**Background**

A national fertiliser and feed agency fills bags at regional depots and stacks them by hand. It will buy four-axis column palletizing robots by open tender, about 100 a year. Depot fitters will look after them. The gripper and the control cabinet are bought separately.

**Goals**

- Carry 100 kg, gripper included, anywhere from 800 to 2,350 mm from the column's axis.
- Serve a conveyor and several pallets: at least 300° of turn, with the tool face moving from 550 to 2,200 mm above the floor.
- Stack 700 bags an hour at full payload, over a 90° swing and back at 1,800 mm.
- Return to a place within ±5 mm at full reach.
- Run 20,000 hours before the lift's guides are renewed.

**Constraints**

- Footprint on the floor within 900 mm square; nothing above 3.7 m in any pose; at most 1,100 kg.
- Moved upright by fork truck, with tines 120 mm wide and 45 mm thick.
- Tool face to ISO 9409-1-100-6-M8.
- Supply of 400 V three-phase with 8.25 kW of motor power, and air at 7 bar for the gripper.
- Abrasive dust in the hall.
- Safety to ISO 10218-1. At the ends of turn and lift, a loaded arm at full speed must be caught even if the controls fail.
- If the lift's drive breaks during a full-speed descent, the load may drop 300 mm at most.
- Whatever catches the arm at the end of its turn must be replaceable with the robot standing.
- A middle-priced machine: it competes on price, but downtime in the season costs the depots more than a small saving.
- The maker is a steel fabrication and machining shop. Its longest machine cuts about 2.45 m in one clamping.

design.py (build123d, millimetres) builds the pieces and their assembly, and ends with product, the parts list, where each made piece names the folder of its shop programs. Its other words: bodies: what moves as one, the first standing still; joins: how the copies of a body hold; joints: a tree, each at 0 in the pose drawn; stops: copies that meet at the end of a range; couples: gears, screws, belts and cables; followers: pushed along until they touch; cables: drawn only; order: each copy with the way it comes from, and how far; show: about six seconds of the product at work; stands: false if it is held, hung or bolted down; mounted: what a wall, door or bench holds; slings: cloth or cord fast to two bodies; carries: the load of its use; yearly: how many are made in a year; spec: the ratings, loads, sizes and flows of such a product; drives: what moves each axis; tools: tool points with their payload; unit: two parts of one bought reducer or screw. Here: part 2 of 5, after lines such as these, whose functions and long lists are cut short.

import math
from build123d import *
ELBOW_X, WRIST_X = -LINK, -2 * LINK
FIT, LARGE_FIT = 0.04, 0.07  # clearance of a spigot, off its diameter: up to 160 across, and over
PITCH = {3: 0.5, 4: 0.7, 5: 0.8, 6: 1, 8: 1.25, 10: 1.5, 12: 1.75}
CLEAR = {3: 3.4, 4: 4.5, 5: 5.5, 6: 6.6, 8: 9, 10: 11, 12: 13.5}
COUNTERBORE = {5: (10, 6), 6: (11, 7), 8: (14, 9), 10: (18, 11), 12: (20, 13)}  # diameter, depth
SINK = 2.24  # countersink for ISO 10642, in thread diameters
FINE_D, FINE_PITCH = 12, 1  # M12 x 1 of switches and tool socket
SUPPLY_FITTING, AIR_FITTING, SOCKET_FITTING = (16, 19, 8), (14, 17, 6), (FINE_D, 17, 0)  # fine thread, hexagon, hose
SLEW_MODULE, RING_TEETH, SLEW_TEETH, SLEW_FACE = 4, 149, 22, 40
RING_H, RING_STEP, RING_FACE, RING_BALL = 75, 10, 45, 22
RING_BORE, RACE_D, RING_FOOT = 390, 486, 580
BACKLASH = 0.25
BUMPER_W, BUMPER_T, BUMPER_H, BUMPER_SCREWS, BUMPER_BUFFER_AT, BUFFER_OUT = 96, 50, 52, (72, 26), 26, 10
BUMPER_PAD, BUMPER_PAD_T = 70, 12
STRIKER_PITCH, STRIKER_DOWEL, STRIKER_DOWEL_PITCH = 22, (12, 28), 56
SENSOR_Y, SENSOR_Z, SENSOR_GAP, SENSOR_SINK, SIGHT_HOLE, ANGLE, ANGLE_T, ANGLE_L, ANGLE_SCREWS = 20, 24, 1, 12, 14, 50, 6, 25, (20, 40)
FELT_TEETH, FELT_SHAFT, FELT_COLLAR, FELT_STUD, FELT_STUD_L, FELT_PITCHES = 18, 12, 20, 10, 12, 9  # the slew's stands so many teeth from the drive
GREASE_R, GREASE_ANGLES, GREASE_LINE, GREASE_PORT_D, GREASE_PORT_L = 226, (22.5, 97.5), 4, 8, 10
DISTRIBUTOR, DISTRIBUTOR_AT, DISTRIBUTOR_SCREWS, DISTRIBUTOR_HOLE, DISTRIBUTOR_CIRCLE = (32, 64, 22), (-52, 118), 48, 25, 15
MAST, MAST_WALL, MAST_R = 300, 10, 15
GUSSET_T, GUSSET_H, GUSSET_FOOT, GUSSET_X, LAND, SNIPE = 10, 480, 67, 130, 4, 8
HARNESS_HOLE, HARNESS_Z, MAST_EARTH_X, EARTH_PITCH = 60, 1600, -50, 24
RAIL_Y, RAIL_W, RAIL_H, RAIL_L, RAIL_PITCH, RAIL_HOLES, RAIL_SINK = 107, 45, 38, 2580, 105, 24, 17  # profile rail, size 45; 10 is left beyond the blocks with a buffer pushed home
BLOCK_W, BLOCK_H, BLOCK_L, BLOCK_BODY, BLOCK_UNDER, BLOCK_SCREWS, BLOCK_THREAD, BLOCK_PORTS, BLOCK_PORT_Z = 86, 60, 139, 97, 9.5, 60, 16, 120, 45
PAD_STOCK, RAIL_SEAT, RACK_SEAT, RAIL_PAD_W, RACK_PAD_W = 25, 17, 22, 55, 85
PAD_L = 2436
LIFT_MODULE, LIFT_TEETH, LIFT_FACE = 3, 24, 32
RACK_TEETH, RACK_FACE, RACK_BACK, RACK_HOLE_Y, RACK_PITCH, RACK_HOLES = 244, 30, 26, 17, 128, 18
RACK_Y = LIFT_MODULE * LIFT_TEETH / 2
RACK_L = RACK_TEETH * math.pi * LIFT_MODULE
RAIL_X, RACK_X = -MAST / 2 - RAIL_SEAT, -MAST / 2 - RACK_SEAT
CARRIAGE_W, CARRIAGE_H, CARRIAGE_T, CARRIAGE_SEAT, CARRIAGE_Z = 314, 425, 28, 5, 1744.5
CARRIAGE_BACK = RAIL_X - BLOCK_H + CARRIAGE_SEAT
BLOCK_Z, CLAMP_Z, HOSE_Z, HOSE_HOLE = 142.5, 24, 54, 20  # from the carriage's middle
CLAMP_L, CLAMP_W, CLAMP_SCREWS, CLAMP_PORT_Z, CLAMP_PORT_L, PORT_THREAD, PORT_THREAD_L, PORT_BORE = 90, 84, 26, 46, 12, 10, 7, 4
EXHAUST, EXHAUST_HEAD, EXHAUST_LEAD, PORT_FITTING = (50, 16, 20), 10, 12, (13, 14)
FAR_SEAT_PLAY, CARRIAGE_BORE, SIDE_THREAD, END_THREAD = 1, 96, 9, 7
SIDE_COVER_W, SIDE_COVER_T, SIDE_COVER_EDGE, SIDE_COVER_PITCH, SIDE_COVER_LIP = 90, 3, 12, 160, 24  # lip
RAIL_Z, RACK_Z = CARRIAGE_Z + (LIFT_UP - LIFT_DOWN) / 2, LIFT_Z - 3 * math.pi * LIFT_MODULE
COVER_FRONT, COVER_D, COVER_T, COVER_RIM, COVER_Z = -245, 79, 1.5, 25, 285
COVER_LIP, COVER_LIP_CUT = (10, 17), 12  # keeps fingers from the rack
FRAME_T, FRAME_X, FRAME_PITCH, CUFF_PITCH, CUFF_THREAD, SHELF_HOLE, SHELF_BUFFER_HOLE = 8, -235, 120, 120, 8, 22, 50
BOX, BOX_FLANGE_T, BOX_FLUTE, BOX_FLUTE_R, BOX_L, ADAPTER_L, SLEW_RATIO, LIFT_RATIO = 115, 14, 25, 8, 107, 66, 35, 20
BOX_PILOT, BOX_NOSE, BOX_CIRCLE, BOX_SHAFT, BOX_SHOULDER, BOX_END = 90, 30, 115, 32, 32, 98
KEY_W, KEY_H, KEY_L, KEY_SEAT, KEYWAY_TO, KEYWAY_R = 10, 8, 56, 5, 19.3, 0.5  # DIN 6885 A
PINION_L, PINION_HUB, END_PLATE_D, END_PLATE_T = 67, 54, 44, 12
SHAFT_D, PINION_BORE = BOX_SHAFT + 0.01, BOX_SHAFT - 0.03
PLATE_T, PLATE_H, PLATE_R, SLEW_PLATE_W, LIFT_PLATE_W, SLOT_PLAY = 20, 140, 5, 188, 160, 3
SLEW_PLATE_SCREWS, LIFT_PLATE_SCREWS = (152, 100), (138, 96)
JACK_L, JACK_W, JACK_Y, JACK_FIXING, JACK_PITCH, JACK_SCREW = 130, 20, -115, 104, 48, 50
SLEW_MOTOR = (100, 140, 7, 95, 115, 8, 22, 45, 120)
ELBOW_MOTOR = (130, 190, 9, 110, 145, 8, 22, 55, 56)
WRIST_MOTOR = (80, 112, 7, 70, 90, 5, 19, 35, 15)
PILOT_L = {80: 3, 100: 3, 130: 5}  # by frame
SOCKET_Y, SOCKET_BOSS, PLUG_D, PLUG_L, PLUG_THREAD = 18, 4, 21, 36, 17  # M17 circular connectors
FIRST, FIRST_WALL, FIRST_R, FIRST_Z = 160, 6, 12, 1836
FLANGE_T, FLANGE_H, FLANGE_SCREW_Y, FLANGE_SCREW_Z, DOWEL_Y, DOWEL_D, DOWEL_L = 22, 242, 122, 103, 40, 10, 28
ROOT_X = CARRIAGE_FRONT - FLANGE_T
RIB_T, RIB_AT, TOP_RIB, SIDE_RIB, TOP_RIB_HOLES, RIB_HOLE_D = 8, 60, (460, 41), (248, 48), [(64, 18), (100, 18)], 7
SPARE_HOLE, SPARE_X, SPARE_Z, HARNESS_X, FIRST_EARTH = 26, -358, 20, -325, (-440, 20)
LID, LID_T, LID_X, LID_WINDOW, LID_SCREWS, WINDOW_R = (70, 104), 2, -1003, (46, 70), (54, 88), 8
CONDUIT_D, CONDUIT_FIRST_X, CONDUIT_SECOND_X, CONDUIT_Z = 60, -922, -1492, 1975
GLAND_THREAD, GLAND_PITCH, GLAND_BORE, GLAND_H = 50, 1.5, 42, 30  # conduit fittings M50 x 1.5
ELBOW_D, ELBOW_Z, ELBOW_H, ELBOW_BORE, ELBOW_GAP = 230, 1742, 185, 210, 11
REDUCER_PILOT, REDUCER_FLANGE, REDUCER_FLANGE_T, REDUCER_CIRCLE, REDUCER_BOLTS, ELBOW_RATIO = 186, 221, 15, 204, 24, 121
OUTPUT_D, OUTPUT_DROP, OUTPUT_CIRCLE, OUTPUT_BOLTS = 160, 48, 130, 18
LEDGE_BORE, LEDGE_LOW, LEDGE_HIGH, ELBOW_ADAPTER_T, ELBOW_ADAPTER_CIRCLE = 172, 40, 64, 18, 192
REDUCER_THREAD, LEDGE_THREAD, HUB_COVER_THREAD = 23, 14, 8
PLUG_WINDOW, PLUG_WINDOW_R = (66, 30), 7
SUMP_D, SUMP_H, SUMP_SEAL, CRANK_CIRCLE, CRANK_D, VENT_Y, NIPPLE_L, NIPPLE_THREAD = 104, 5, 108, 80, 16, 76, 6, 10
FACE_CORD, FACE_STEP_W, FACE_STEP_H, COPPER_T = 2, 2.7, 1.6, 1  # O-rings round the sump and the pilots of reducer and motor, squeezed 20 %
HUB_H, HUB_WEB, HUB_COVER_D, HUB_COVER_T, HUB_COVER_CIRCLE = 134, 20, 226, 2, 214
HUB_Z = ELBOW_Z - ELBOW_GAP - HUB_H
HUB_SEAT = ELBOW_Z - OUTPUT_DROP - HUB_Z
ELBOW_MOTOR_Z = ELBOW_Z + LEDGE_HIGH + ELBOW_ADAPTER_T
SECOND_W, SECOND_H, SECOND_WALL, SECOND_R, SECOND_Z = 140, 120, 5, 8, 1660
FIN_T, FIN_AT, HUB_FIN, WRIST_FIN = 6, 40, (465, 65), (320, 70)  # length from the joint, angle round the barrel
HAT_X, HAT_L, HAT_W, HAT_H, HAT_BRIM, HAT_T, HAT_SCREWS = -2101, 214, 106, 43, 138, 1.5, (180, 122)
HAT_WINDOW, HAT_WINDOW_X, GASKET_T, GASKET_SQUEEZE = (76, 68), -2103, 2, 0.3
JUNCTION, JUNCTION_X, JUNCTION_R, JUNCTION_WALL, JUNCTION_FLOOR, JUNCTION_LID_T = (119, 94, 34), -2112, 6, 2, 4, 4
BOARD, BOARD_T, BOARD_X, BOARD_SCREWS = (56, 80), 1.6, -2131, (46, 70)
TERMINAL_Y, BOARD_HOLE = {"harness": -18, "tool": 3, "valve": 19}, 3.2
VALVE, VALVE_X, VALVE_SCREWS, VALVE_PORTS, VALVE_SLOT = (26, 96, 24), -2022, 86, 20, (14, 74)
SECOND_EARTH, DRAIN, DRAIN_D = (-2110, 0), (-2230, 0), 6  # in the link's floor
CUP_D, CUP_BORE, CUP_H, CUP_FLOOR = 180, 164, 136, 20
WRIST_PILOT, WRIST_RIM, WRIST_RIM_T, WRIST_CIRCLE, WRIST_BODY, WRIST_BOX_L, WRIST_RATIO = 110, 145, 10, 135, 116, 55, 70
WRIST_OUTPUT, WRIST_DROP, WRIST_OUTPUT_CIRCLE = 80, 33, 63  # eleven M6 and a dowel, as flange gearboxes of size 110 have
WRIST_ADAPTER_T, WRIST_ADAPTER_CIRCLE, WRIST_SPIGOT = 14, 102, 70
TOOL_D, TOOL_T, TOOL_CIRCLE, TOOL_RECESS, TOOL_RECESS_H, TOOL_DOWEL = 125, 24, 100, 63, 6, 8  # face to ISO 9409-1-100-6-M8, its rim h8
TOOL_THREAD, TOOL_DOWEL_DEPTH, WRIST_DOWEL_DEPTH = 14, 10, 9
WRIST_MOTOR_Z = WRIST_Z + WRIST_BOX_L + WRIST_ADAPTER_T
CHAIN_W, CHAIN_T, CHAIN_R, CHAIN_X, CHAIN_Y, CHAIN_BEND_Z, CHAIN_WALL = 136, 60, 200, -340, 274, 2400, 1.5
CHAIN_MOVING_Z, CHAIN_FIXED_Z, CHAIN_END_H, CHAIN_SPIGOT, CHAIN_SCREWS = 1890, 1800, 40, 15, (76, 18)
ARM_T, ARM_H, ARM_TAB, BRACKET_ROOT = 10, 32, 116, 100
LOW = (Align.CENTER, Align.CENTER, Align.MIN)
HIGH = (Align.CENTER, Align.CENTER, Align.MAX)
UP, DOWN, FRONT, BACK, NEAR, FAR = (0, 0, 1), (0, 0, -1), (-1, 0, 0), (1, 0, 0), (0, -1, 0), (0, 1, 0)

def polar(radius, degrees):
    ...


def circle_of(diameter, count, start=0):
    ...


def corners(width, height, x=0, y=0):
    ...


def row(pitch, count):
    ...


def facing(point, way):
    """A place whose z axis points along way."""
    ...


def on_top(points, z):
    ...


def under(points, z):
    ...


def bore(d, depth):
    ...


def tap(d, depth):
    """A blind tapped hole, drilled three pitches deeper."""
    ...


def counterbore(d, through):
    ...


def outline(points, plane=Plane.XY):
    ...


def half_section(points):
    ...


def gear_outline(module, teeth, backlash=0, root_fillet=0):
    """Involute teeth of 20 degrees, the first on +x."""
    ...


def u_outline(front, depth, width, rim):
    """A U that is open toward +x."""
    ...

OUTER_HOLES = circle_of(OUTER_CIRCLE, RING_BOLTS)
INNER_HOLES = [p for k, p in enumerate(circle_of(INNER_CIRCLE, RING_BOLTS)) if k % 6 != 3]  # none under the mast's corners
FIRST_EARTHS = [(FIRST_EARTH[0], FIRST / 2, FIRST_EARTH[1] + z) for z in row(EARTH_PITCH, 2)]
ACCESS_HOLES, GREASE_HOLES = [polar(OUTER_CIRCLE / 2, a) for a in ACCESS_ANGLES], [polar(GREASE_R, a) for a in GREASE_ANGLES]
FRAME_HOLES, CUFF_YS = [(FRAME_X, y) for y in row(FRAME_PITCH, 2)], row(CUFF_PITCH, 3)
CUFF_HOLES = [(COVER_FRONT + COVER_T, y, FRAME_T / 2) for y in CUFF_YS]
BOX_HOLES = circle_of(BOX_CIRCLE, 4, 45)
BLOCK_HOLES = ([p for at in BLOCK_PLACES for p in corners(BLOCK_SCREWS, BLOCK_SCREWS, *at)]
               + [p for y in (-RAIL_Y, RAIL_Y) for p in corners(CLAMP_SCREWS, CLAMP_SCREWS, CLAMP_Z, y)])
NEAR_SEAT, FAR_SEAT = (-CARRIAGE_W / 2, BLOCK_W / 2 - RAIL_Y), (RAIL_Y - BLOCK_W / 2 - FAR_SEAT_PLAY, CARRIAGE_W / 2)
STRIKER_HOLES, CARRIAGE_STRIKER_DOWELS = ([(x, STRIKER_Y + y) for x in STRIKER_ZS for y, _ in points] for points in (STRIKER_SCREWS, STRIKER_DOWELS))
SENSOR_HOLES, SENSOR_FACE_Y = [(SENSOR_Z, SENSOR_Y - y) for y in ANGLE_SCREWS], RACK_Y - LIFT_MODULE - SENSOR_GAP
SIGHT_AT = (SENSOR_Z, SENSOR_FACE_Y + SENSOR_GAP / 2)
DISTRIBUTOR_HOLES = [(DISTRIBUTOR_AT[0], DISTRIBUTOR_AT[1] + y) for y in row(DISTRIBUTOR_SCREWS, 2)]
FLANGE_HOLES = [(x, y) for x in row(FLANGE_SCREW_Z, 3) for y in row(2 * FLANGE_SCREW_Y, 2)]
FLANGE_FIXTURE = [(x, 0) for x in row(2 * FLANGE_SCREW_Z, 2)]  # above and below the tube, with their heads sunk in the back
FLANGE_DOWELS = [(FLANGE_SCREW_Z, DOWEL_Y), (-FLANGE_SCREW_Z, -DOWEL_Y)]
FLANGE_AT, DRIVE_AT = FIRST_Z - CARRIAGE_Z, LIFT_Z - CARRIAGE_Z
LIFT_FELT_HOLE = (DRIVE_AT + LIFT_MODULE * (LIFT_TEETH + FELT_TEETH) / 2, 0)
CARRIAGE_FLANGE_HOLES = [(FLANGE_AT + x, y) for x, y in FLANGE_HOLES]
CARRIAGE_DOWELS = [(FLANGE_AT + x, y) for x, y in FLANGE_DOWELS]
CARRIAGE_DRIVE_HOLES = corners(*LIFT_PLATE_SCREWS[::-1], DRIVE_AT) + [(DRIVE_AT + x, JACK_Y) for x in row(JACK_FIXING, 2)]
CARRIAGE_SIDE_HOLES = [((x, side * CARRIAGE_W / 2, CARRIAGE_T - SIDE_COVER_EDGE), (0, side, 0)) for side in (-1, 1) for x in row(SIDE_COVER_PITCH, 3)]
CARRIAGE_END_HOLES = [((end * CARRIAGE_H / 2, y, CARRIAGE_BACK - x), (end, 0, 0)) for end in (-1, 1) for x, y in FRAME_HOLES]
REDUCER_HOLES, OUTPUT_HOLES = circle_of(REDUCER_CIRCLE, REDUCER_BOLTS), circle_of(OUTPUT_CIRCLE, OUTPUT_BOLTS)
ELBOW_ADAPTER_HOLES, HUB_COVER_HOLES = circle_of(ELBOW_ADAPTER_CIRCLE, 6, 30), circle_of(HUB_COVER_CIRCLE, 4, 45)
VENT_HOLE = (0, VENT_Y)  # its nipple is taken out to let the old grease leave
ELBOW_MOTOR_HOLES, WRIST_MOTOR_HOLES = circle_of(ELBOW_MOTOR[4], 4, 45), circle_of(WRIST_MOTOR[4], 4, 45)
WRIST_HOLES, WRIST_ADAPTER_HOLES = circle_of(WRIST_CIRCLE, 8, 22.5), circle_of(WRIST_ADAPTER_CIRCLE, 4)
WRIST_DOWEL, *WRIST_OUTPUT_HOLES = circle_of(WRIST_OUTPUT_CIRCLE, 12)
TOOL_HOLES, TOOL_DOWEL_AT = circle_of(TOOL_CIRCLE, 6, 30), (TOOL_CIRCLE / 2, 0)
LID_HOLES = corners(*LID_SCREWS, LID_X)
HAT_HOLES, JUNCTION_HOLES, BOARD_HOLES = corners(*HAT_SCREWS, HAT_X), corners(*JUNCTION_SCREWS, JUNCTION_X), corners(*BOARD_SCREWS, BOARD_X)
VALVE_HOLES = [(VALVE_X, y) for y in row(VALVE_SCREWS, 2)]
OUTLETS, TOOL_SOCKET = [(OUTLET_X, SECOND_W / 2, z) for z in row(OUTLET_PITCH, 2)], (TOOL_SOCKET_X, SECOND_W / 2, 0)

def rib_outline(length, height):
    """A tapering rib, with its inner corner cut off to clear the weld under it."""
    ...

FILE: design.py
# The pads count y from the mast's middle. Each is a row of bands: their edges, their height, and their threads.
RAIL_SCREWS, RACK_SCREWS = [(x, 0) for x in row(RAIL_PITCH, RAIL_HOLES)], [(x, RACK_HOLE_Y) for x in row(RACK_PITCH, RACK_HOLES)]
RAIL_IN, RAIL_OUT = RAIL_Y - RAIL_W / 2, RAIL_Y + RAIL_W / 2
RAIL_PAD = [(-RAIL_OUT, -RAIL_IN, RAIL_SEAT, 12, [(x, -RAIL_Y) for x, _ in RAIL_SCREWS]), (-RAIL_IN, RAIL_PAD_W - RAIL_OUT, PAD_STOCK, 0, [])]
RACK_PAD = [(RAIL_OUT - RACK_PAD_W, RACK_Y + RACK_BACK, RACK_SEAT, 8, [(RACK_Z - RAIL_Z + x, RACK_Y + y) for x, y in RACK_SCREWS]),
            (RACK_Y + RACK_BACK, RAIL_IN, PAD_STOCK, 0, []), (RAIL_IN, RAIL_OUT, RAIL_SEAT, 12, [(x, RAIL_Y) for x, _ in RAIL_SCREWS])]


def shouldered_pad(bands):
    """A flat bar along x, welded along both edges and then milled to its seats and a reference shoulder."""
    with BuildPart() as pad:
        for low, high, height, d, holes in bands:
            with Locations((0, (low + high) / 2)):
                Box(PAD_L, high - low, height, align=LOW)
            if holes:
                with Locations(*on_top(holes, height)):
                    bore(d, height)
    return pad.part


def make_rail_pad():
    """Seat of the near rail."""
    return shouldered_pad(RAIL_PAD)


def make_rack_pad():
    """Seat of the rack and of the far rail, one on each side of its shoulder."""
    return shouldered_pad(RACK_PAD)


def make_cover_shelf():
    """Carries the lower way cover's cuff; the large holes let the lower buffer's tail, the turntable's screws and their driver through."""
    front = COVER_FRONT + COVER_T
    with BuildPart() as shelf:
        with BuildSketch():
            with Locations((front, 0)):
                Rectangle(-MAST / 2 - front, CARRIAGE_W - 2 * COVER_T, align=(Align.MIN, Align.CENTER))
            with Locations(*[p for p in INNER_HOLES if p[0] < -MAST / 2]):
                Circle(SHELF_HOLE / 2, mode=Mode.SUBTRACT)
            with Locations((-MAST / 2 - BUMPER_PAD_T - BUMPER_BUFFER_AT, 0)):
                Circle(SHELF_BUFFER_HOLE / 2, mode=Mode.SUBTRACT)
        extrude(amount=FRAME_T)
        with Locations(*[facing(point, FRONT) for point in CUFF_HOLES]):
            tap(4, CUFF_THREAD)
    return shelf.part


def make_cover_frame():
    """Is screwed to the carriage or the cap first; a way cover's cuff then goes over its edge and is screwed on from the front."""
    with BuildPart() as frame:
        extrude(u_outline(COVER_FRONT + COVER_T, COVER_D - COVER_T, CARRIAGE_W - 2 * COVER_T, COVER_RIM - COVER_T), FRAME_T)
        with Locations(*on_top(FRAME_HOLES, FRAME_T)):
            CounterSinkHole(CLEAR[4] / 2, SINK * 4 / 2, counter_sink_angle=90)
        with Locations(*[facing(point, FRONT) for point in CUFF_HOLES]):
            tap(4, CUFF_THREAD)
    return frame.part


# Holes for the chain's end, in a plate whose x runs outward from the chain's middle and whose y runs up from the end's top
CHAIN_HOLES = corners(*CHAIN_SCREWS, 0, -CHAIN_END_H / 2)


def make_chain_bracket():
    root, tip = MAST / 2 - CHAIN_Y, CHAIN_W / 2
    with BuildPart() as bracket:
        extrude(outline([(root, -BRACKET_ROOT), (-tip, -CHAIN_END_H), (tip, -CHAIN_END_H), (tip, 0), (root, 0)]), ARM_T)
        with Locations(*on_top(CHAIN_HOLES, ARM_T)):
            bore(CLEAR[6], ARM_T)
    return bracket.part


def make_chain_arm():
    root, tip, top = FIRST / 2 - CHAIN_Y, CHAIN_W / 2, FIRST_Z - 14 - CHAIN_MOVING_Z
    with BuildPart() as arm:
        extrude(outline([(root, top - ARM_H), (tip, top - ARM_H), (tip, -3), (tip - ARM_TAB, -3), (tip - ARM_TAB, top), (root, top)]), ARM_T)
        fillet(arm.edges().filter_by(Axis.Z).filter_by_position(Axis.X, tip - ARM_TAB - 1, tip + 1), 5)
        with Locations(*on_top(CHAIN_HOLES, ARM_T)):
            bore(CLEAR[6], ARM_T)
    return arm.part


# ---------------------------------------------------------------- geared drives of slew and lift
def gearbox_plate(width, screws, d, slot_angle):
    """Centres a gearbox; its slots set the backlash."""
    with BuildPart() as plate:
        with BuildSketch():
            RectangleRounded(width, PLATE_H, PLATE_R)
        extrude(amount=PLATE_T)
        with Locations((0, 0, PLATE_T)):
            CounterSinkHole(BOX_PILOT / 2, BOX_PILOT / 2 + 1, counter_sink_angle=90)
        with Locations(*under(BOX_HOLES, 0)):
            counterbore(10, PLATE_T)
        for across, depth in ((CLEAR[d], PLATE_T), COUNTERBORE[d]):
            with BuildSketch(Plane.XY.offset(PLATE_T)):
                with Locations(*corners(*screws)):
                    SlotCenterToCenter(SLOT_PLAY, across, rotation=slot_angle)
            extrude(amount=-depth, mode=Mode.SUBTRACT)
    return plate.part


def make_slew_plate():
    return gearbox_plate(SLEW_PLATE_W, SLEW_PLATE_SCREWS, 10, 90)


def make_lift_plate():
    return gearbox_plate(LIFT_PLATE_W, LIFT_PLATE_SCREWS, 8, 0)


def make_jack_block():
    with BuildPart() as block:
        Box(JACK_L, JACK_W, PLATE_T, align=LOW)
        with Locations(*[(x, 0, PLATE_T) for x in row(JACK_FIXING, 2)]):
            counterbore(8, PLATE_T)
        with Locations(*[facing((x, JACK_W / 2, PLATE_T / 2), FAR) for x in row(JACK_PITCH, 2)]):
            bore(8, JACK_W)
    return block.part


def pinion_blank(module, teeth, face):
    tip, shaft, hub = module * (teeth + 2) / 2, PINION_BORE / 2, PINION_HUB / 2
    return [(shaft, 0, 1), (tip, 0, 1), (tip, face, 1), (hub, face, 1), (hub, PINION_L, 1), (shaft, PINION_L, 1)]


def pinion(module, teeth, face):
    with BuildPart() as gear:
        extrude(gear_outline(module, teeth, BACKLASH, 0.45 * module), PINION_L)
        revolve(half_section(pinion_blank(module, teeth, face)), Axis.Z, mode=Mode.INTERSECT)
        with BuildSketch():
            RectangleRounded(KEYWAY_TO, KEY_W, KEYWAY_R, align=(Align.MIN, Align.CENTER))
        extrude(amount=PINION_L, mode=Mode.SUBTRACT)
    return gear.part


def make_slew_pinion():
    return pinion(SLEW_MODULE, SLEW_TEETH, SLEW_FACE)


def make_lift_pinion():
    return pinion(LIFT_MODULE, LIFT_TEETH, LIFT_FACE)


def make_end_plate():
    with BuildPart() as plate:
        Cylinder(END_PLATE_D / 2, END_PLATE_T, align=LOW)
        with Locations(*under([(0, 0)], 0)):
            CounterSinkHole(CLEAR[12] / 2, SINK * 12 / 2, counter_sink_angle=90)
    return plate.part


# ---------------------------------------------------------------- carriage
def make_carriage_plate():
    """x is the height; z = 0 is the back. The near blocks bear on their seat's shoulder, the datum; the far ones follow their rail."""
    with BuildPart() as plate:
        Box(CARRIAGE_H, CARRIAGE_W, CARRIAGE_T, align=LOW)
        for low, high in (NEAR_SEAT, FAR_SEAT):
            with Locations((0, (low + high) / 2)):
                Box(CARRIAGE_H, high - low, CARRIAGE_SEAT, align=LOW, mode=Mode.SUBTRACT)
        with Locations(*on_top(BLOCK_HOLES, CARRIAGE_T)):
            counterbore(10, CARRIAGE_T)
        for d, points in ((12, CARRIAGE_FLANGE_HOLES + STRIKER_HOLES), (8, CARRIAGE_DRIVE_HOLES), (5, DISTRIBUTOR_HOLES), (FELT_STUD, [LIFT_FELT_HOLE]),
                          (HOSE_HOLE, [(HOSE_Z, 0)]), (SIGHT_HOLE, [SIGHT_AT]), (DISTRIBUTOR_HOLE, [DISTRIBUTOR_AT]), (CARRIAGE_BORE, [(DRIVE_AT, 0)])):
            with Locations(*on_top(points, CARRIAGE_T)):
                bore(d, CARRIAGE_T)
        for across, depth in ((CLEAR[6], CARRIAGE_T), (COUNTERBORE[6][0], SENSOR_SINK)):
            with BuildSketch(Plane.XY.offset(CARRIAGE_T)):
                with Locations(*SENSOR_HOLES):
                    SlotCenterToCenter(SLOT_PLAY, across, rotation=90)
            extrude(amount=-depth, mode=Mode.SUBTRACT)
        with Locations(*on_top(CARRIAGE_DOWELS, CARRIAGE_T)):
            bore(DOWEL_D, DOWEL_L / 2 + 2)
        with Locations(*under(CARRIAGE_STRIKER_DOWELS, 0)):
            bore(STRIKER_DOWEL[0], STRIKER_DOWEL[1] / 2 + 2)
        with Locations(*[facing(*hole) for hole in CARRIAGE_SIDE_HOLES]):
            tap(5, SIDE_THREAD)
        with Locations(*[facing(*hole) for hole in CARRIAGE_END_HOLES]):
            tap(4, END_THREAD)
    return plate.part


SENSOR_H = RACK_X - RACK_FACE / 2 - CARRIAGE_BACK


def make_sensor_bracket():
    """An angle on the carriage's back that holds the sensor over the rack's teeth."""
    heel = (Align.CENTER, Align.MIN, Align.MIN)
    with BuildPart() as bracket:
        Box(ANGLE_L, ANGLE, ANGLE_T, align=heel)
        Box(ANGLE_L, ANGLE_T, ANGLE, align=heel)
        with Locations(*[(0, y, ANGLE_T) for y in ANGLE_SCREWS]):
            bore(6, ANGLE_T)
        with Locations(facing((0, 0, SENSOR_H), NEAR)):
            bore(FINE_D, ANGLE_T)
    return bracket.part


def make_side_cover():
    """Covers the ball blocks; its lip turns in behind them."""
    front, back, t = -SIDE_COVER_EDGE, SIDE_COVER_W - SIDE_COVER_EDGE, SIDE_COVER_T
    with BuildPart() as cover:
        with BuildSketch(Plane.YZ) as section:
            Polygon((front, 0), (back - t, 0), (back - t, t - SIDE_COVER_LIP), (back, t - SIDE_COVER_LIP), (back, t), (front, t), align=None)
            for corner, radius in (((back - t, 0), t), ((back, t), 2 * t)):
                fillet(section.vertices().sort_by_distance((*corner, 0))[0], radius)
        extrude(amount=CARRIAGE_H / 2, both=True)
        with Locations(*[(x, 0, t) for x in row(SIDE_COVER_PITCH, 3)]):
            bore(CLEAR[5], t)
    return cover.part


# ---------------------------------------------------------------- first link
def make_link_flange():
    with BuildPart() as flange:
        with BuildSketch():
            RectangleRounded(FLANGE_H, CARRIAGE_W, 2)
        extrude(amount=FLANGE_T)
        with Locations(*on_top(FLANGE_HOLES, FLANGE_T)):
            counterbore(12, FLANGE_T)
        with Locations(*under(FLANGE_DOWELS, 0)):
            bore(DOWEL_D, DOWEL_L / 2)
        with Locations(*under(FLANGE_FIXTURE, 0)):
            counterbore(8, FLANGE_T)
        with Locations((HOSE_Z - FLANGE_AT, 0, FLANGE_T)):
            bore(HOSE_HOLE, FLANGE_T)
    return flange.part


def saddle_start(barrel_d, tube_w):
    """How far from a barrel's axis the sides of a tube meet it."""
    return math.sqrt(barrel_d**2 - tube_w**2) / 2


# The tubes' sides end square where their inner faces meet the barrels, which leaves a groove for the weld.
FIRST_START = ELBOW_X + math.ceil(saddle_start(ELBOW_D, FIRST - 2 * FIRST_WALL))
SECOND_START = WRIST_X + math.ceil(saddle_start(CUP_D, SECOND_W - 2 * SECOND_WALL))
SECOND_END = ELBOW_X - math.ceil(saddle_start(ELBOW_D, SECOND_W - 2 * SECOND_WALL))


def make_first_tube():
    """x counts from the mast's axis."""
    with BuildPart() as tube:
        with BuildSketch(Plane.YZ.offset(FIRST_START)):
            RectangleRounded(FIRST, FIRST, FIRST_R)
            RectangleRounded(FIRST - 2 * FIRST_WALL, FIRST - 2 * FIRST_WALL, FIRST_R - FIRST_WALL, mode=Mode.SUBTRACT)
        extrude(amount=ROOT_X - FIRST_START)
        with Locations((ELBOW_X, 0)):
            Cylinder(ELBOW_D / 2, FIRST, mode=Mode.SUBTRACT)
        with BuildSketch(Plane.XY.offset(FIRST / 2)):
            with Locations((LID_X, 0)):
                RectangleRounded(*LID_WINDOW, WINDOW_R)
            with Locations((CONDUIT_FIRST_X, 0)):
                Circle(GLAND_THREAD / 2)
            with Locations(*LID_HOLES):
                Circle(4 / 2)
        extrude(amount=-FIRST_WALL, mode=Mode.SUBTRACT)
        with Locations(facing((SPARE_X, -FIRST / 2, SPARE_Z), NEAR)):
            bore(SPARE_HOLE, FIRST_WALL)
        with Locations(facing((HARNESS_X, FIRST / 2, 0), FAR)):
            bore(HARNESS_HOLE, FIRST_WALL)
        with Locations(*[facing(point, FAR) for point in FIRST_EARTHS]):
            bore(5, FIRST_WALL)
    return tube.part


def make_top_rib():
    with BuildPart() as rib:
        extrude(rib_outline(*TOP_RIB), RIB_T)
        with Locations(*on_top(TOP_RIB_HOLES, RIB_T)):
            bore(RIB_HOLE_D, RIB_T)
    return rib.part


def make_side_rib():
    with BuildPart() as rib:
        extrude(rib_outline(*SIDE_RIB), RIB_T)
    return rib.part


def make_link_lid():
    """Over the hand hole to the elbow motor's plugs."""
    with BuildPart() as lid:
        with BuildSketch():
            RectangleRounded(*LID, 8)
            with Locations(*corners(*LID_SCREWS)):
                Circle(CLEAR[4] / 2, mode=Mode.SUBTRACT)
        extrude(amount=LID_T)
    return lid.part


# ---------------------------------------------------------------- elbow
HOUSING_OUTLINE = [(REDUCER_PILOT / 2, FACE_STEP_H, 0.5), (REDUCER_PILOT / 2 + FACE_STEP_W, FACE_STEP_H), (REDUCER_PILOT / 2 + FACE_STEP_W, 0),
                   (ELBOW_D / 2, 0, 1), (ELBOW_D / 2, ELBOW_H, 1), (ELBOW_BORE / 2, ELBOW_H, 1), (ELBOW_BORE / 2, LEDGE_HIGH),
                   (LEDGE_BORE / 2, LEDGE_HIGH, 1.5), (LEDGE_BORE / 2, LEDGE_LOW, 0.5), (REDUCER_PILOT / 2, LEDGE_LOW)]
HUB_RIM, HUB_RIM_H, HUB_ROOM, HUB_PILOT_H, HUB_BORE = REDUCER_FLANGE + 2, 17, REDUCER_PILOT + 6, 6, 200
HUB_OUTLINE = [(HUB_BORE / 2, 0, 1), (ELBOW_D / 2, 0, 1), (ELBOW_D / 2, HUB_H, 0.5), (HUB_RIM / 2, HUB_H, 0.5), (HUB_RIM / 2, HUB_H - HUB_RIM_H),
               (HUB_ROOM / 2, HUB_H - HUB_RIM_H, 1), (HUB_ROOM / 2, HUB_SEAT + HUB_PILOT_H), (OUTPUT_D / 2, HUB_SEAT + HUB_PILOT_H, 1), (OUTPUT_D / 2, HUB_SEAT),
               (SUMP_SEAL / 2 + FACE_CORD, HUB_SEAT), (SUMP_SEAL / 2 + FACE_CORD, HUB_SEAT - FACE_STEP_H), (SUMP_D / 2, HUB_SEAT - FACE_STEP_H),
               (SUMP_D / 2, HUB_SEAT - SUMP_H), (0, HUB_SEAT - SUMP_H), (0, HUB_SEAT - HUB_WEB), (HUB_BORE / 2, HUB_SEAT - HUB_WEB)]
SPIGOT_H, ORING_BORE, ORING_CORD, GROOVE_W, GROOVE_Z = 12, 167, 3, 4, -5
ELBOW_ADAPTER_OUTLINE = [(30, -SPIGOT_H, 0.5), ((LEDGE_BORE - LARGE_FIT) / 2, -SPIGOT_H, 1), ((LEDGE_BORE - LARGE_FIT) / 2, 0), (ELBOW_BORE / 2 - 2, 0, 0.5),
                         (ELBOW_BORE / 2 - 2, ELBOW_ADAPTER_T, 1), (ELBOW_MOTOR[3] / 2 + FACE_STEP_W, ELBOW_ADAPTER_T), (ELBOW_MOTOR[3] / 2 + FACE_STEP_W, ELBOW_ADAPTER_T - FACE_STEP_H),
                         (ELBOW_MOTOR[3] / 2, ELBOW_ADAPTER_T - FACE_STEP_H, 0.5), (ELBOW_MOTOR[3] / 2, ELBOW_ADAPTER_T - 6), (30, ELBOW_ADAPTER_T - 6, 0.5)]
ELBOW_PLUG_Z, WRIST_PLUG_Z = ELBOW_MOTOR_Z + ELBOW_MOTOR[8], WRIST_MOTOR_Z + WRIST_MOTOR[8]
HOUSING_WINDOW_Z, CUP_WINDOW_Z = ELBOW_PLUG_Z - ELBOW_Z, WRIST_PLUG_Z - HUB_Z - 2


def plug_window(z):
    """The way from a link's inside to its motor's sockets."""
    with BuildSketch(Plane.YZ) as window:
        with Locations((0, z)):
            RectangleRounded(*PLUG_WINDOW, PLUG_WINDOW_R)
    return window.sketch


def make_elbow_housing():
    with BuildPart() as housing:
        revolve(half_section(HOUSING_OUTLINE), Axis.Z)
        extrude(plug_window(HOUSING_WINDOW_Z), ELBOW_D, mode=Mode.SUBTRACT)
        with Locations(*under(REDUCER_HOLES, 0)):
            tap(10, REDUCER_THREAD)
        with Locations(*on_top(ELBOW_ADAPTER_HOLES, LEDGE_HIGH)):
            tap(6, LEDGE_THREAD)
    return housing.part


def make_elbow_adapter():
    """Carries the motor and shuts the reducer's grease room; copper rings seal the motor's screws."""
    with BuildPart() as adapter:
        revolve(half_section(ELBOW_ADAPTER_OUTLINE), Axis.Z)
        with BuildSketch(Plane.XY.offset(GROOVE_Z)):
            Circle(LEDGE_BORE / 2)
            Circle(ORING_BORE / 2, mode=Mode.SUBTRACT)
        extrude(amount=GROOVE_W / 2, both=True, mode=Mode.SUBTRACT)
        with Locations(*under(ELBOW_MOTOR_HOLES, -SPIGOT_H)):
            counterbore(8, SPIGOT_H + ELBOW_ADAPTER_T)
        with Locations(*on_top(ELBOW_ADAPTER_HOLES, ELBOW_ADAPTER_T)):
            bore(CLEAR[6], ELBOW_ADAPTER_T)
        with Locations((*VENT_HOLE, ELBOW_ADAPTER_T)):
            bore(6, NIPPLE_THREAD)
            bore(6 - PITCH[6], SPIGOT_H + ELBOW_ADAPTER_T)
    return adapter.part


def make_elbow_hub():
    with BuildPart() as hub:
        revolve(half_section(HUB_OUTLINE), Axis.Z)
        with Locations(*on_top(OUTPUT_HOLES, HUB_SEAT)):
            bore(CLEAR[10], HUB_WEB)
        with Locations(*under([(0, 0)], HUB_SEAT - HUB_WEB)):  # grease inlet
            bore(6, NIPPLE_THREAD)
            bore(6 - PITCH[6], HUB_WEB)
        with Locations(*under(HUB_COVER_HOLES, 0)):
            tap(4, HUB_COVER_THREAD)
    return hub.part


def make_hub_cover():
    with BuildPart() as cover:
        Cylinder(HUB_COVER_D / 2, HUB_COVER_T, align=LOW)
        with Locations(*on_top(HUB_COVER_HOLES, HUB_COVER_T)):
            bore(CLEAR[4], HUB_COVER_T)
    return cover.part

# ---------------------------------------------------------------- second link and wrist
def make_second_tube():
    """x counts from the mast's axis, with the arm stretched."""
    with BuildPart() as tube:
        with BuildSketch(Plane.YZ.offset(SECOND_START)):
            RectangleRounded(SECOND_W, SECOND_H, SECOND_R)
            RectangleRounded(SECOND_W - 2 * SECOND_WALL, SECOND_H - 2 * SECOND_WALL, SECOND_R - SECOND_WALL, mode=Mode.SUBTRACT)
        extrude(amount=SECOND_END - SECOND_START)
        for x, d in ((ELBOW_X, ELBOW_D), (WRIST_X, CUP_D)):
            with Locations((x, 0)):
                Cylinder(d / 2, SECOND_H, mode=Mode.SUBTRACT)
        with BuildSketch(Plane.XY.offset(SECOND_H / 2)):
            with Locations((HAT_WINDOW_X, 0)):
                RectangleRounded(*HAT_WINDOW, WINDOW_R)
            with Locations((VALVE_X, 0)):
                SlotOverall(*VALVE_SLOT[::-1], rotation=90)
            with Locations((CONDUIT_SECOND_X, 0)):
                Circle(GLAND_THREAD / 2)
            with Locations(*HAT_HOLES, *JUNCTION_HOLES):
                Circle(4 / 2)
            with Locations(*VALVE_HOLES):
                Circle(3 / 2)
        extrude(amount=-SECOND_WALL - 1, mode=Mode.SUBTRACT)
        for d, point in ((5, SECOND_EARTH), (DRAIN_D, DRAIN)):
            with Locations(*under([point], -SECOND_H / 2)):
                bore(d, SECOND_WALL)
        for d, points in ((AIR_FITTING[0], OUTLETS), (FINE_D, [TOOL_SOCKET])):
            with Locations(*[facing(point, FAR) for point in points]):
                bore(d, SECOND_WALL)
    return tube.part


def fin(barrel_d, length, angle):
    """A rib along the second tube's side that runs up onto a joint's barrel; the origin is the joint's axis."""
    side, radius = SECOND_W / 2, barrel_d / 2
    first = math.degrees(math.asin(side / radius) + SNIPE / 2 / radius)
    with BuildPart() as rib:
        with BuildSketch():
            with BuildLine():
                Polyline(polar(radius, first), (saddle_start(barrel_d, SECOND_W) + SNIPE / 2, side), (length, side), (length, side + LAND), polar(radius + LAND, angle), polar(radius, angle))
                CenterArc((0, 0), radius, first, angle - first)
            make_face()
        extrude(amount=FIN_T, dir=UP)
    return rib.part


def make_hub_fin():
    return fin(ELBOW_D, *HUB_FIN)


def make_wrist_fin():
    return fin(CUP_D, *WRIST_FIN)


def make_hat_cover():
    wall, brim = HAT_W / 2, HAT_BRIM / 2
    with BuildPart() as hat:
        with BuildSketch(Plane.YZ) as section:
            half = [(wall - HAT_T, HAT_H - HAT_T), (wall - HAT_T, 0), (brim, 0), (brim, HAT_T), (wall, HAT_T), (wall, HAT_H)]
            Polygon(*half, *[(-y, z) for y, z in half[::-1]], align=None)
            for (y, z), radius in zip(half[:2] + half[4:], (HAT_T, 2 * HAT_T, HAT_T, 2 * HAT_T)):
                fillet([v for v in section.vertices() if math.dist((abs(v.X), v.Y), (y, z)) < 0.01], radius)
        extrude(amount=HAT_L / 2, both=True)
        with Locations(*on_top(corners(*HAT_SCREWS), HAT_T)):
            bore(CLEAR[4], HAT_T)
    return hat.part


def make_link_gasket():
    """Seals junction box and valve on the second link; x counts from the mast's axis."""
    start, end = JUNCTION_X - JUNCTION[0] / 2, VALVE_X + VALVE[0] / 2
    with BuildPart() as gasket:
        with BuildSketch():
            with Locations(((start + end) / 2, 0)):
                RectangleRounded(end - start, VALVE[1], 3)
            with Locations((HAT_WINDOW_X, 0)):
                RectangleRounded(*HAT_WINDOW, WINDOW_R, mode=Mode.SUBTRACT)
            with Locations((VALVE_X, 0)):
                SlotOverall(*VALVE_SLOT[::-1], rotation=90, mode=Mode.SUBTRACT)
            for d, points in ((4, JUNCTION_HOLES), (3, VALVE_HOLES)):
                with Locations(*points):
                    Circle(CLEAR[d] / 2, mode=Mode.SUBTRACT)
        extrude(amount=GASKET_T)
    return gasket.part


def make_terminal_board():
    """Fuses the tool's 24 V, joins valve and gripper switches to the harness, and shows their state."""
    with BuildPart() as board:
        Box(*BOARD, BOARD_T, align=LOW)
        with Locations(*on_top(corners(*BOARD_SCREWS), BOARD_T)):
            bore(BOARD_HOLE, BOARD_T)
    return board.part


CUP_OUTLINE = [(WRIST_PILOT / 2, 0, 1), (CUP_D / 2, 0, 1), (CUP_D / 2, CUP_H, 1), (CUP_BORE / 2, CUP_H, 1), (CUP_BORE / 2, CUP_FLOOR), (WRIST_PILOT / 2, CUP_FLOOR, 1)]
WRIST_ADAPTER_OUTLINE = [(22, -3, 0.5), ((WRIST_SPIGOT - FIT) / 2, -3, 0.5), ((WRIST_SPIGOT - FIT) / 2, 0), (WRIST_BODY / 2, 0, 0.5), (WRIST_BODY / 2, WRIST_ADAPTER_T, 0.5),
                         (WRIST_MOTOR[3] / 2, WRIST_ADAPTER_T, 0.5), (WRIST_MOTOR[3] / 2, WRIST_ADAPTER_T - 4), (22, WRIST_ADAPTER_T - 4, 0.5)]
TOOL_NECK, TOOL_NECK_H, TOOL_BORE = 100, 4, 20
TOOL_OUTLINE = [(TOOL_RECESS / 2, 0, 0.5), (TOOL_D / 2, 0, 1.5), (TOOL_D / 2, TOOL_T, 1.5), (TOOL_NECK / 2, TOOL_T), (TOOL_NECK / 2, TOOL_T + TOOL_NECK_H, 0.5),
                (WRIST_OUTPUT / 2, TOOL_T + TOOL_NECK_H, 0.5), (WRIST_OUTPUT / 2, TOOL_T), (TOOL_BORE / 2, TOOL_T), (TOOL_BORE / 2, TOOL_RECESS_H), (TOOL_RECESS / 2, TOOL_RECESS_H)]


def make_wrist_cup():
    with BuildPart() as cup:
        revolve(half_section(CUP_OUTLINE), Axis.Z)
        extrude(plug_window(CUP_WINDOW_Z), CUP_D, mode=Mode.SUBTRACT)
        with Locations(*on_top(WRIST_HOLES, CUP_FLOOR)):
            bore(5, CUP_FLOOR)
    return cup.part


def make_wrist_adapter():
    with BuildPart() as adapter:
        revolve(half_section(WRIST_ADAPTER_OUTLINE), Axis.Z)
        with Locations(*under(WRIST_MOTOR_HOLES, 0)):
            counterbore(5, WRIST_ADAPTER_T)
        with Locations(*on_top(WRIST_ADAPTER_HOLES, WRIST_ADAPTER_T)):
            bore(CLEAR[5], WRIST_ADAPTER_T)
    return adapter.part


def make_tool_flange():
    with BuildPart() as flange:
        revolve(half_section(TOOL_OUTLINE), Axis.Z)
        with Locations(*under(WRIST_OUTPUT_HOLES, 0)):  # the recess centres a tool on the lands between these
            bore(CLEAR[6], TOOL_T)
            bore(COUNTERBORE[6][0], TOOL_RECESS_H + COUNTERBORE[6][1])
        with Locations(*under(TOOL_HOLES, 0)):
            tap(8, TOOL_THREAD)
        with Locations(*under([TOOL_DOWEL_AT], 0)):
            bore(TOOL_DOWEL, TOOL_DOWEL_DEPTH)
        with Locations((*WRIST_DOWEL, TOOL_T)):
            bore(6, WRIST_DOWEL_DEPTH)
    return flange.part


# ---------------------------------------------------------------- bought units
RUN = 0.1  # drawn gap between the fixed and the moving part of a unit


def stepped(steps, more=0):
    """Half section of a shaft from (diameter, from z, to z) steps; with more, the room it runs in."""
    with BuildSketch(Plane.XZ) as section:
        for d, low, high in steps:
            with Locations((0, low - more)):
                Rectangle(d / 2 + more, high - low + 2 * more, align=Align.MIN)
    return section.sketch


def rotor_steps(frame, length, shaft):
    """Shaft, magnets, brake disc and encoder disc."""
    at = lambda share: round(share * length)
    return [(shaft + 3, 0, at(0.9)), (0.55 * frame, at(0.17), at(0.6)), (0.7 * frame, at(0.72), at(0.72) + 5), (0.45 * frame, at(0.86), at(0.86) + 2)]


def make_stator(frame, length, corner, pilot, circle, thread, shaft, shaft_l, sockets):
    with BuildPart() as stator:
        Box(frame, frame, length, align=LOW)
        if frame == SLEW_MOTOR[0]:
            fillet(stator.edges().filter_by(Axis.Z), corner)
        else:
            chamfer(stator.edges().filter_by(Axis.Z), corner)
        chamfer(stator.edges().group_by(Axis.Z)[-1], 1.5)
        revolve(half_section([(0, -PILOT_L[frame]), ((pilot - FIT) / 2, -PILOT_L[frame], 0.5), ((pilot - FIT) / 2, 0), (0, 0)]), Axis.Z)
        revolve(stepped([(shaft + 3, -PILOT_L[frame], 0)] + rotor_steps(frame, length, shaft), RUN), Axis.Z, mode=Mode.SUBTRACT)
        with Locations(*under(circle_of(circle, 4, 45), 0)):
            bore(thread, 14)
        with Locations(*[facing((frame / 2, y, sockets), BACK) for y in (-SOCKET_Y, SOCKET_Y)]):
            Cylinder(PLUG_D / 2, SOCKET_BOSS, align=LOW)
            Cylinder(PLUG_THREAD / 2, SOCKET_BOSS + 8, align=LOW)
    return stator.part


def make_rotor(frame, length, corner, pilot, circle, thread, shaft, shaft_l, sockets):
    with BuildPart() as rotor:
        revolve(stepped([(shaft - FIT, -shaft_l, 0)] + rotor_steps(frame, length, shaft)), Axis.Z)
        chamfer(rotor.edges().group_by(Axis.Z)[0], 1)
        with Locations((0, 0, 3 - shaft_l)):  # key
            Box(shaft / 2 + 2.5, 6 - FIT, shaft_l - 12, align=(Align.MIN, Align.CENTER, Align.MIN))
    return rotor.part


def make_input(steps, shaft, depth):
    """The keyed input of a gearbox."""
    with BuildPart() as gear:
        revolve(stepped(steps), Axis.Z)
        with Locations((0, 0, steps[-1][2])):
            bore(shaft, depth)
            Box(shaft / 2 + 2.8, 6, depth, align=(Align.MIN, Align.CENTER, Align.MAX), mode=Mode.SUBTRACT)
    return gear.part


def make_motor_plug():
    with BuildPart() as plug:
        revolve(half_section([(0, 8), (PLUG_THREAD / 2, 8), (PLUG_THREAD / 2, 0), (PLUG_D / 2, 0), (PLUG_D / 2, PLUG_L - 10), (8, PLUG_L - 8), (8, PLUG_L), (0, PLUG_L)]), Axis.Z)
    return plug.part


BOX_TOP = BOX_L + ADAPTER_L
BOX_OUTPUT_STEPS = [(42, -BOX_SHOULDER, -20), (50, -20, 20), (76, 20, 60)]
BOX_INPUT_STEPS = [(20, 30, 70), (60, 70, 90), (30, 90, BOX_L + 3), (44, BOX_L + 3, BOX_TOP - 8)]


def gearbox_section():
    """A square with a flute down each corner for the screws."""
    with BuildSketch() as section:
        Rectangle(BOX, BOX)
        with GridLocations(BOX, BOX, 2, 2):
            RectangleRounded(2 * BOX_FLUTE, 2 * BOX_FLUTE, BOX_FLUTE_R, mode=Mode.SUBTRACT)
    return section.sketch


def make_gearbox_case():
    with BuildPart() as case:
        extrude(gearbox_section(), BOX_L)
        with BuildSketch():
            RectangleRounded(BOX, BOX, 14)
        extrude(amount=BOX_FLANGE_T)
        revolve(half_section([(0, -BOX_NOSE), ((BOX_PILOT - FIT) / 2, -BOX_NOSE, 1), ((BOX_PILOT - FIT) / 2, 0), (0, 0)]), Axis.Z)
        revolve(stepped(BOX_OUTPUT_STEPS + BOX_INPUT_STEPS, RUN), Axis.Z, mode=Mode.SUBTRACT)
        with Locations(*on_top(BOX_HOLES, BOX_FLANGE_T)):
            bore(10, BOX_FLANGE_T)
    return case.part


def make_gearbox_adapter():
    frame, pilot = SLEW_MOTOR[0], SLEW_MOTOR[3]
    with BuildPart() as adapter:
        extrude(gearbox_section(), ADAPTER_L)
        with BuildSketch(Plane.XY.offset(ADAPTER_L)):
            RectangleRounded(frame, frame, 6)
        extrude(amount=-14)
        with Locations((0, 0, ADAPTER_L)):
            bore(pilot, 4)
            bore(54, ADAPTER_L)
        with Locations(*on_top(BOX_HOLES, ADAPTER_L)):
            bore(CLEAR[8], 14)
    return adapter.part


def make_gearbox_output():
    with BuildPart() as output:
        revolve(stepped([(SHAFT_D, -BOX_END, -BOX_SHOULDER)] + BOX_OUTPUT_STEPS), Axis.Z)
        chamfer(output.edges().group_by(Axis.Z)[0], 1)
        revolve(stepped(BOX_INPUT_STEPS[:1], RUN), Axis.Z, mode=Mode.SUBTRACT)
        with BuildSketch(Plane.YZ.offset(BOX_SHAFT / 2 - KEY_SEAT)):
            with Locations((0, -(BOX_END + BOX_SHOULDER) / 2)):
                SlotOverall(KEY_L, KEY_W, rotation=90)
        extrude(amount=KEY_H, mode=Mode.SUBTRACT)
        with Locations(*under([(0, 0)], -BOX_END)):
            bore(12, 28)
    return output.part


def make_key():
    with BuildPart() as key:
        with BuildSketch(Plane.YZ):
            SlotOverall(KEY_L - FIT, KEY_W, rotation=90)
        extrude(amount=KEY_H)
        chamfer(key.edges().group_by(Axis.X)[-1], 0.5)
    return key.part


def ball_row(more=0):
    """The balls and their cage, drawn as one ring."""
    with BuildSketch(Plane.XZ) as section:
        with Locations((RACE_D / 2, RING_H / 2)):
            Circle(RING_BALL / 2 + more)
    return section.sketch


def make_fixed_race():
    top, foot, teeth = RING_H - RING_STEP, RING_FOOT / 2 - 0.1, gear_outline(SLEW_MODULE, RING_TEETH)
    with BuildPart() as race:
        revolve(half_section([(RACE_D / 2 + RUN, 0), (foot, 0, 1), (foot, top), (RACE_D / 2 + RUN, top)]), Axis.Z)
        revolve(ball_row(RUN), Axis.Z, mode=Mode.SUBTRACT)
        with Locations(*on_top(OUTER_HOLES, top)):
            counterbore(12, top)
        with BuildSketch(Plane.XY.offset(top)):
            add(teeth)
            Circle(foot, mode=Mode.SUBTRACT)
        extrude(amount=-RING_FACE)
    return race.part


def make_turning_race():
    with BuildPart() as race:
        revolve(half_section([(RING_BORE / 2, RING_STEP), (RACE_D / 2, RING_STEP), (RACE_D / 2, RING_H, 1), (RING_BORE / 2, RING_H, 1)]), Axis.Z)
        revolve(ball_row(), Axis.Z)
        with Locations(*on_top(INNER_HOLES, RING_H)):
            bore(12, 30)
        with Locations(*on_top(GREASE_HOLES, RING_H)):  # grease comes from the table's nipples and goes out to the balls
            bore(5, RING_H / 2 + 3)
        with Locations(*[facing((*polar((RACE_D - RING_BALL) / 2, a), RING_H / 2), (*polar(1, a), 0)) for a in GREASE_ANGLES]):
            bore(4, (RACE_D - RING_BALL) / 2 - GREASE_R)
    return race.part


def rail_section(more=0):
    half = [(RAIL_W / 2, 0), (RAIL_W / 2, 12), (RAIL_W / 2 - 6, 17), (RAIL_W / 2 - 6, 24), (RAIL_W / 2, 29), (RAIL_W / 2, RAIL_H - 3), (RAIL_W / 2 - 3, RAIL_H)]
    half = [(y + more, z + more * (z == RAIL_H)) for y, z in half]
    return outline(half + [(-y, z) for y, z in half[::-1]], Plane.YZ)


def make_rail():
    with BuildPart() as rail:
        extrude(rail_section(), RAIL_L / 2, both=True)
        with Locations(*on_top(RAIL_SCREWS, RAIL_H)):
            bore(CLEAR[12], RAIL_H)
            bore(COUNTERBORE[12][0], RAIL_SINK)
    return rail.part


def make_ball_block():
    """Each end cap has a grease port; the one that is not used is plugged."""
    with BuildPart() as block:
        with Locations((0, 0, BLOCK_UNDER)):
            Box(BLOCK_BODY, BLOCK_W, BLOCK_H - BLOCK_UNDER, align=LOW)
            Box(BLOCK_L, BLOCK_W - 2, BLOCK_H - BLOCK_UNDER - 8, align=LOW)  # end caps with wipers
        extrude(rail_section(RUN), BLOCK_L, both=True, mode=Mode.SUBTRACT)
        with Locations(*on_top(corners(BLOCK_SCREWS, BLOCK_SCREWS), BLOCK_H)):
            bore(10, BLOCK_THREAD)
        with Locations(*[facing((x, BLOCK_W / 2 - 1, BLOCK_PORT_Z), FAR) for x in row(BLOCK_PORTS, 2)]):
            Cylinder(GREASE_PORT_D / 2, GREASE_PORT_L, align=LOW)
    return block.part


CLAMP_PORTS = [(x, CLAMP_W / 2 + CLAMP_PORT_L, CLAMP_PORT_Z) for x in row(2 * (HOSE_Z - CLAMP_Z), 2)]


def make_rail_clamp():
    """Its two air ports are joined by a gallery; its pistons and springs are left out."""
    gallery_y = CLAMP_W / 2 - 2 * PORT_BORE
    with BuildPart() as clamp:
        with Locations((0, 0, BLOCK_UNDER)):
            Box(CLAMP_L, CLAMP_W, BLOCK_H - BLOCK_UNDER, align=LOW)
        extrude(rail_section(3 * RUN), CLAMP_L, both=True, mode=Mode.SUBTRACT)
        with Locations(*on_top(corners(CLAMP_SCREWS, CLAMP_SCREWS), BLOCK_H)):
            bore(10, BLOCK_THREAD)
        with Locations(*[facing(point, FAR) for point in CLAMP_PORTS]):
            Cylinder(7, CLAMP_PORT_L, align=HIGH)
            bore(PORT_THREAD, PORT_THREAD_L + 2)
            bore(PORT_BORE, CLAMP_PORTS[0][1] - gallery_y)
        with Locations((0, gallery_y, CLAMP_PORT_Z)):
            Box(2 * CLAMP_PORTS[1][0] + 2 * PORT_BORE, PORT_BORE + 1, PORT_BORE + 1, mode=Mode.SUBTRACT)
    return clamp.part


def make_exhaust_valve():
    """Empties the clamps on the spot as soon as its coil loses current. z = 0 bears on the port, and the coil lies along x."""
    with BuildPart() as valve:
        with Locations((-EXHAUST_HEAD, 0)):
            Box(*EXHAUST, align=(Align.MIN, Align.CENTER, Align.MIN))
        chamfer(valve.edges().filter_by(Axis.Z), 2)
        Cylinder(PORT_THREAD / 2, PORT_THREAD_L, align=HIGH)
        with Locations((0, 0, EXHAUST[2])):
            bore(PORT_BORE, EXHAUST[2] + PORT_THREAD_L)
    return valve.part


def make_clamp_fitting():
    """A round push-in fitting, driven by the hexagon inside it; z = 0 bears on the port."""
    d, length = PORT_FITTING
    with BuildPart() as fitting:
        Cylinder(d / 2, length, align=LOW)
        Cylinder(PORT_THREAD / 2, PORT_THREAD_L, align=HIGH)
        with Locations((0, 0, length)):
            bore(AIR_FITTING[2], length - 2)
            bore(PORT_BORE, length + PORT_THREAD_L)
    return fitting.part


def make_port_plug():
    with BuildPart() as plug:
        revolve(half_section([(0, -PORT_THREAD_L), (PORT_THREAD / 2, -PORT_THREAD_L, 0.5), (PORT_THREAD / 2, 0), (7, 0), (7, 3, 0.5), (0, 3)]), Axis.Z)
        with BuildSketch(Plane.XY.offset(3)):
            RegularPolygon(2.5, 6, major_radius=False)
        extrude(amount=-5, mode=Mode.SUBTRACT)
    return plug.part


def make_felt_pinion(module, face):
    with BuildPart() as gear:
        extrude(gear_outline(module, FELT_TEETH, BACKLASH), face)
        with Locations((0, 0, face)):
            bore(FELT_SHAFT + 2 * RUN, face)
    return gear.part


def make_felt_axle(start, face, side_port):
    """Carries a felt pinion and feeds it with grease, through its stud or through a port in its collar; z = 0 bears on the plate."""
    end = start + face + RUN
    with BuildPart() as axle:
        revolve(stepped([(FELT_STUD, -FELT_STUD_L, 0), (FELT_COLLAR, 0, start - RUN), (FELT_SHAFT, 0, end), (FELT_COLLAR, end, end + 3)]), Axis.Z)
        if side_port:
            with Locations(facing((0, 0, start / 2), BACK)):
                Cylinder(GREASE_PORT_D / 2, FELT_COLLAR / 2 + GREASE_PORT_L, align=LOW)
        else:
            with Locations(*under([(0, 0)], -FELT_STUD_L)):
                bore(4, FELT_STUD_L + start + face / 2)
        with Locations(facing((FELT_SHAFT / 2, 0, start + face / 2 - 2), BACK)):
            bore(2, FELT_SHAFT)
    return axle.part


def make_distributor():
    """Shares the grease from one nipple among the ball blocks and the lift's felt pinion; its outlets are in its back."""
    with BuildPart() as block:
        Box(*DISTRIBUTOR, align=LOW)
        with Locations(*[(0, y, DISTRIBUTOR[2]) for y in row(DISTRIBUTOR_SCREWS, 2)]):
            bore(CLEAR[5], DISTRIBUTOR[2])
        with Locations((0, 0, DISTRIBUTOR[2])):
            bore(6, NIPPLE_THREAD)
    return block.part


def make_rack():
    """y = 0 is the pitch line; it ends in half gaps."""
    pitch, slope, root = math.pi * LIFT_MODULE, math.tan(math.radians(20)), 1.25 * LIFT_MODULE
    tooth = [(-pitch / 4 - root * slope, root), (-pitch / 4 + LIFT_MODULE * slope, -LIFT_MODULE), (pitch / 4 - LIFT_MODULE * slope, -LIFT_MODULE), (pitch / 4 + root * slope, root)]
    end = RACK_L / 2 - 0.1
    with BuildPart() as rack:
        extrude(outline([(-end, root)] + [(middle + x, y) for middle in row(pitch, RACK_TEETH) for x, y in tooth] + [(end, root), (end, RACK_BACK), (-end, RACK_BACK)]), RACK_FACE)
        with Locations(*on_top(RACK_SCREWS, RACK_FACE)):
            counterbore(8, RACK_FACE)
    return rack.part


REDUCER_OUTPUT_STEPS = [(OUTPUT_D - FIT, -OUTPUT_DROP, 34), (OUTPUT_D + 14, -32, -20), (OUTPUT_D + 14, 16, 28)]  # carrier and its two main bearings
REDUCER_INPUT_STEPS = [(28, -20, -8), (40, -8, 4), (36, 4, LEDGE_HIGH + 8)]


def make_reducer_case():
    pilot = (REDUCER_PILOT - LARGE_FIT) / 2
    with BuildPart() as case:
        revolve(half_section([(0, -38), (pilot, -38, 1), (pilot, -REDUCER_FLANGE_T), (REDUCER_FLANGE / 2, -REDUCER_FLANGE_T, 0.5), (REDUCER_FLANGE / 2, 0), (pilot, 0), (pilot, 34, 1), (0, 34)]), Axis.Z)
        revolve(stepped(REDUCER_OUTPUT_STEPS, RUN), Axis.Z, mode=Mode.SUBTRACT)
        with Locations(*REDUCER_HOLES):
            bore(CLEAR[10], REDUCER_FLANGE_T)
    return case.part


def make_reducer_output():
    """The grease rises through its three crank bores to the main bearings, and to the discs and pins, which are left out."""
    with BuildPart() as output:
        revolve(stepped(REDUCER_OUTPUT_STEPS), Axis.Z)
        chamfer(output.edges().group_by(Axis.Z)[0], 1)
        revolve(stepped(REDUCER_INPUT_STEPS, RUN), Axis.Z, mode=Mode.SUBTRACT)
        with Locations(*under(OUTPUT_HOLES, -OUTPUT_DROP)):
            bore(10, 19)
        with Locations(*under(circle_of(CRANK_CIRCLE, 3), -OUTPUT_DROP)):
            bore(CRANK_D, 2 * OUTPUT_DROP)
    return output.part


WRIST_OUTPUT_STEPS = [(WRIST_OUTPUT - FIT, -WRIST_DROP, 20), (WRIST_OUTPUT + 16, -14, 2)]  # carrier and its roller bearing
WRIST_INPUT_STEPS = [(14, 6, 24), (44, 24, 30), (32, 30, WRIST_BOX_L + 8)]


def make_wrist_case():
    pilot = (WRIST_PILOT - FIT) / 2
    with BuildPart() as case:
        revolve(half_section([(0, -23), (pilot, -23, 1), (pilot, 0), (WRIST_RIM / 2, 0), (WRIST_RIM / 2, WRIST_RIM_T), (WRIST_BODY / 2, WRIST_RIM_T), (WRIST_BODY / 2, WRIST_BOX_L),
                              (WRIST_SPIGOT / 2, WRIST_BOX_L, 0.5), (WRIST_SPIGOT / 2, WRIST_BOX_L - 4), (0, WRIST_BOX_L - 4)]), Axis.Z)
        revolve(stepped(WRIST_OUTPUT_STEPS + WRIST_INPUT_STEPS, RUN), Axis.Z, mode=Mode.SUBTRACT)
        with Locations(*on_top(WRIST_HOLES, WRIST_RIM_T)):
            bore(CLEAR[5], WRIST_RIM_T)
        with Locations(*on_top(WRIST_ADAPTER_HOLES, WRIST_BOX_L)):
            bore(5, 14)
    return case.part


def make_wrist_output():
    with BuildPart() as output:
        revolve(stepped(WRIST_OUTPUT_STEPS), Axis.Z)
        chamfer(output.edges().group_by(Axis.Z)[0], 1)
        revolve(stepped(WRIST_INPUT_STEPS[:1], RUN), Axis.Z, mode=Mode.SUBTRACT)
        with Locations(*under(WRIST_OUTPUT_HOLES, -WRIST_DROP)):
            bore(6, 12)
        with Locations(*under([WRIST_DOWEL], -WRIST_DROP)):
            bore(6, 8)
    return output.part


def make_way_cover(length):
    """A U-shaped bellows of 0.2 cloth on 1 mm stiffeners, with a cuff at each end; only its two end folds are drawn, and the rest smooth."""
    with BuildPart() as cover:
        extrude(u_outline(COVER_FRONT, COVER_D, CARRIAGE_W, COVER_T), length)
        for z in (FRAME_T, length - FRAME_T - COVER_T):
            extrude(u_outline(COVER_FRONT, COVER_D, CARRIAGE_W, COVER_RIM).moved(Location((0, 0, z))), COVER_T)
        with BuildSketch(Plane.XY.offset(COVER_LIP_CUT)):
            back, half, (run, rise) = COVER_FRONT + COVER_D, CARRIAGE_W / 2, COVER_LIP
            for side in (-1, 1):
                add(outline([(back, side * half), (back + run, side * (half - rise)), (back + run - COVER_T, side * (half - rise - 1)), (back - COVER_T, side * (half - 1))]))
        extrude(amount=length - 2 * COVER_LIP_CUT)
        with Locations(*[facing((COVER_FRONT, y, z), FRONT) for z in (FRAME_T / 2, length - FRAME_T / 2) for y in CUFF_YS]):
            bore(CLEAR[4], COVER_T)
    return cover.part


def make_chain_run(length):
    """A straight run of the enclosed energy chain; its links are drawn as one smooth tube."""
    with BuildPart() as run:
        with BuildSketch():
            Rectangle(CHAIN_T, CHAIN_W)
            Rectangle(CHAIN_T - 2 * CHAIN_WALL, CHAIN_W - 2 * CHAIN_WALL, mode=Mode.SUBTRACT)
        extrude(amount=length)
    return run.part
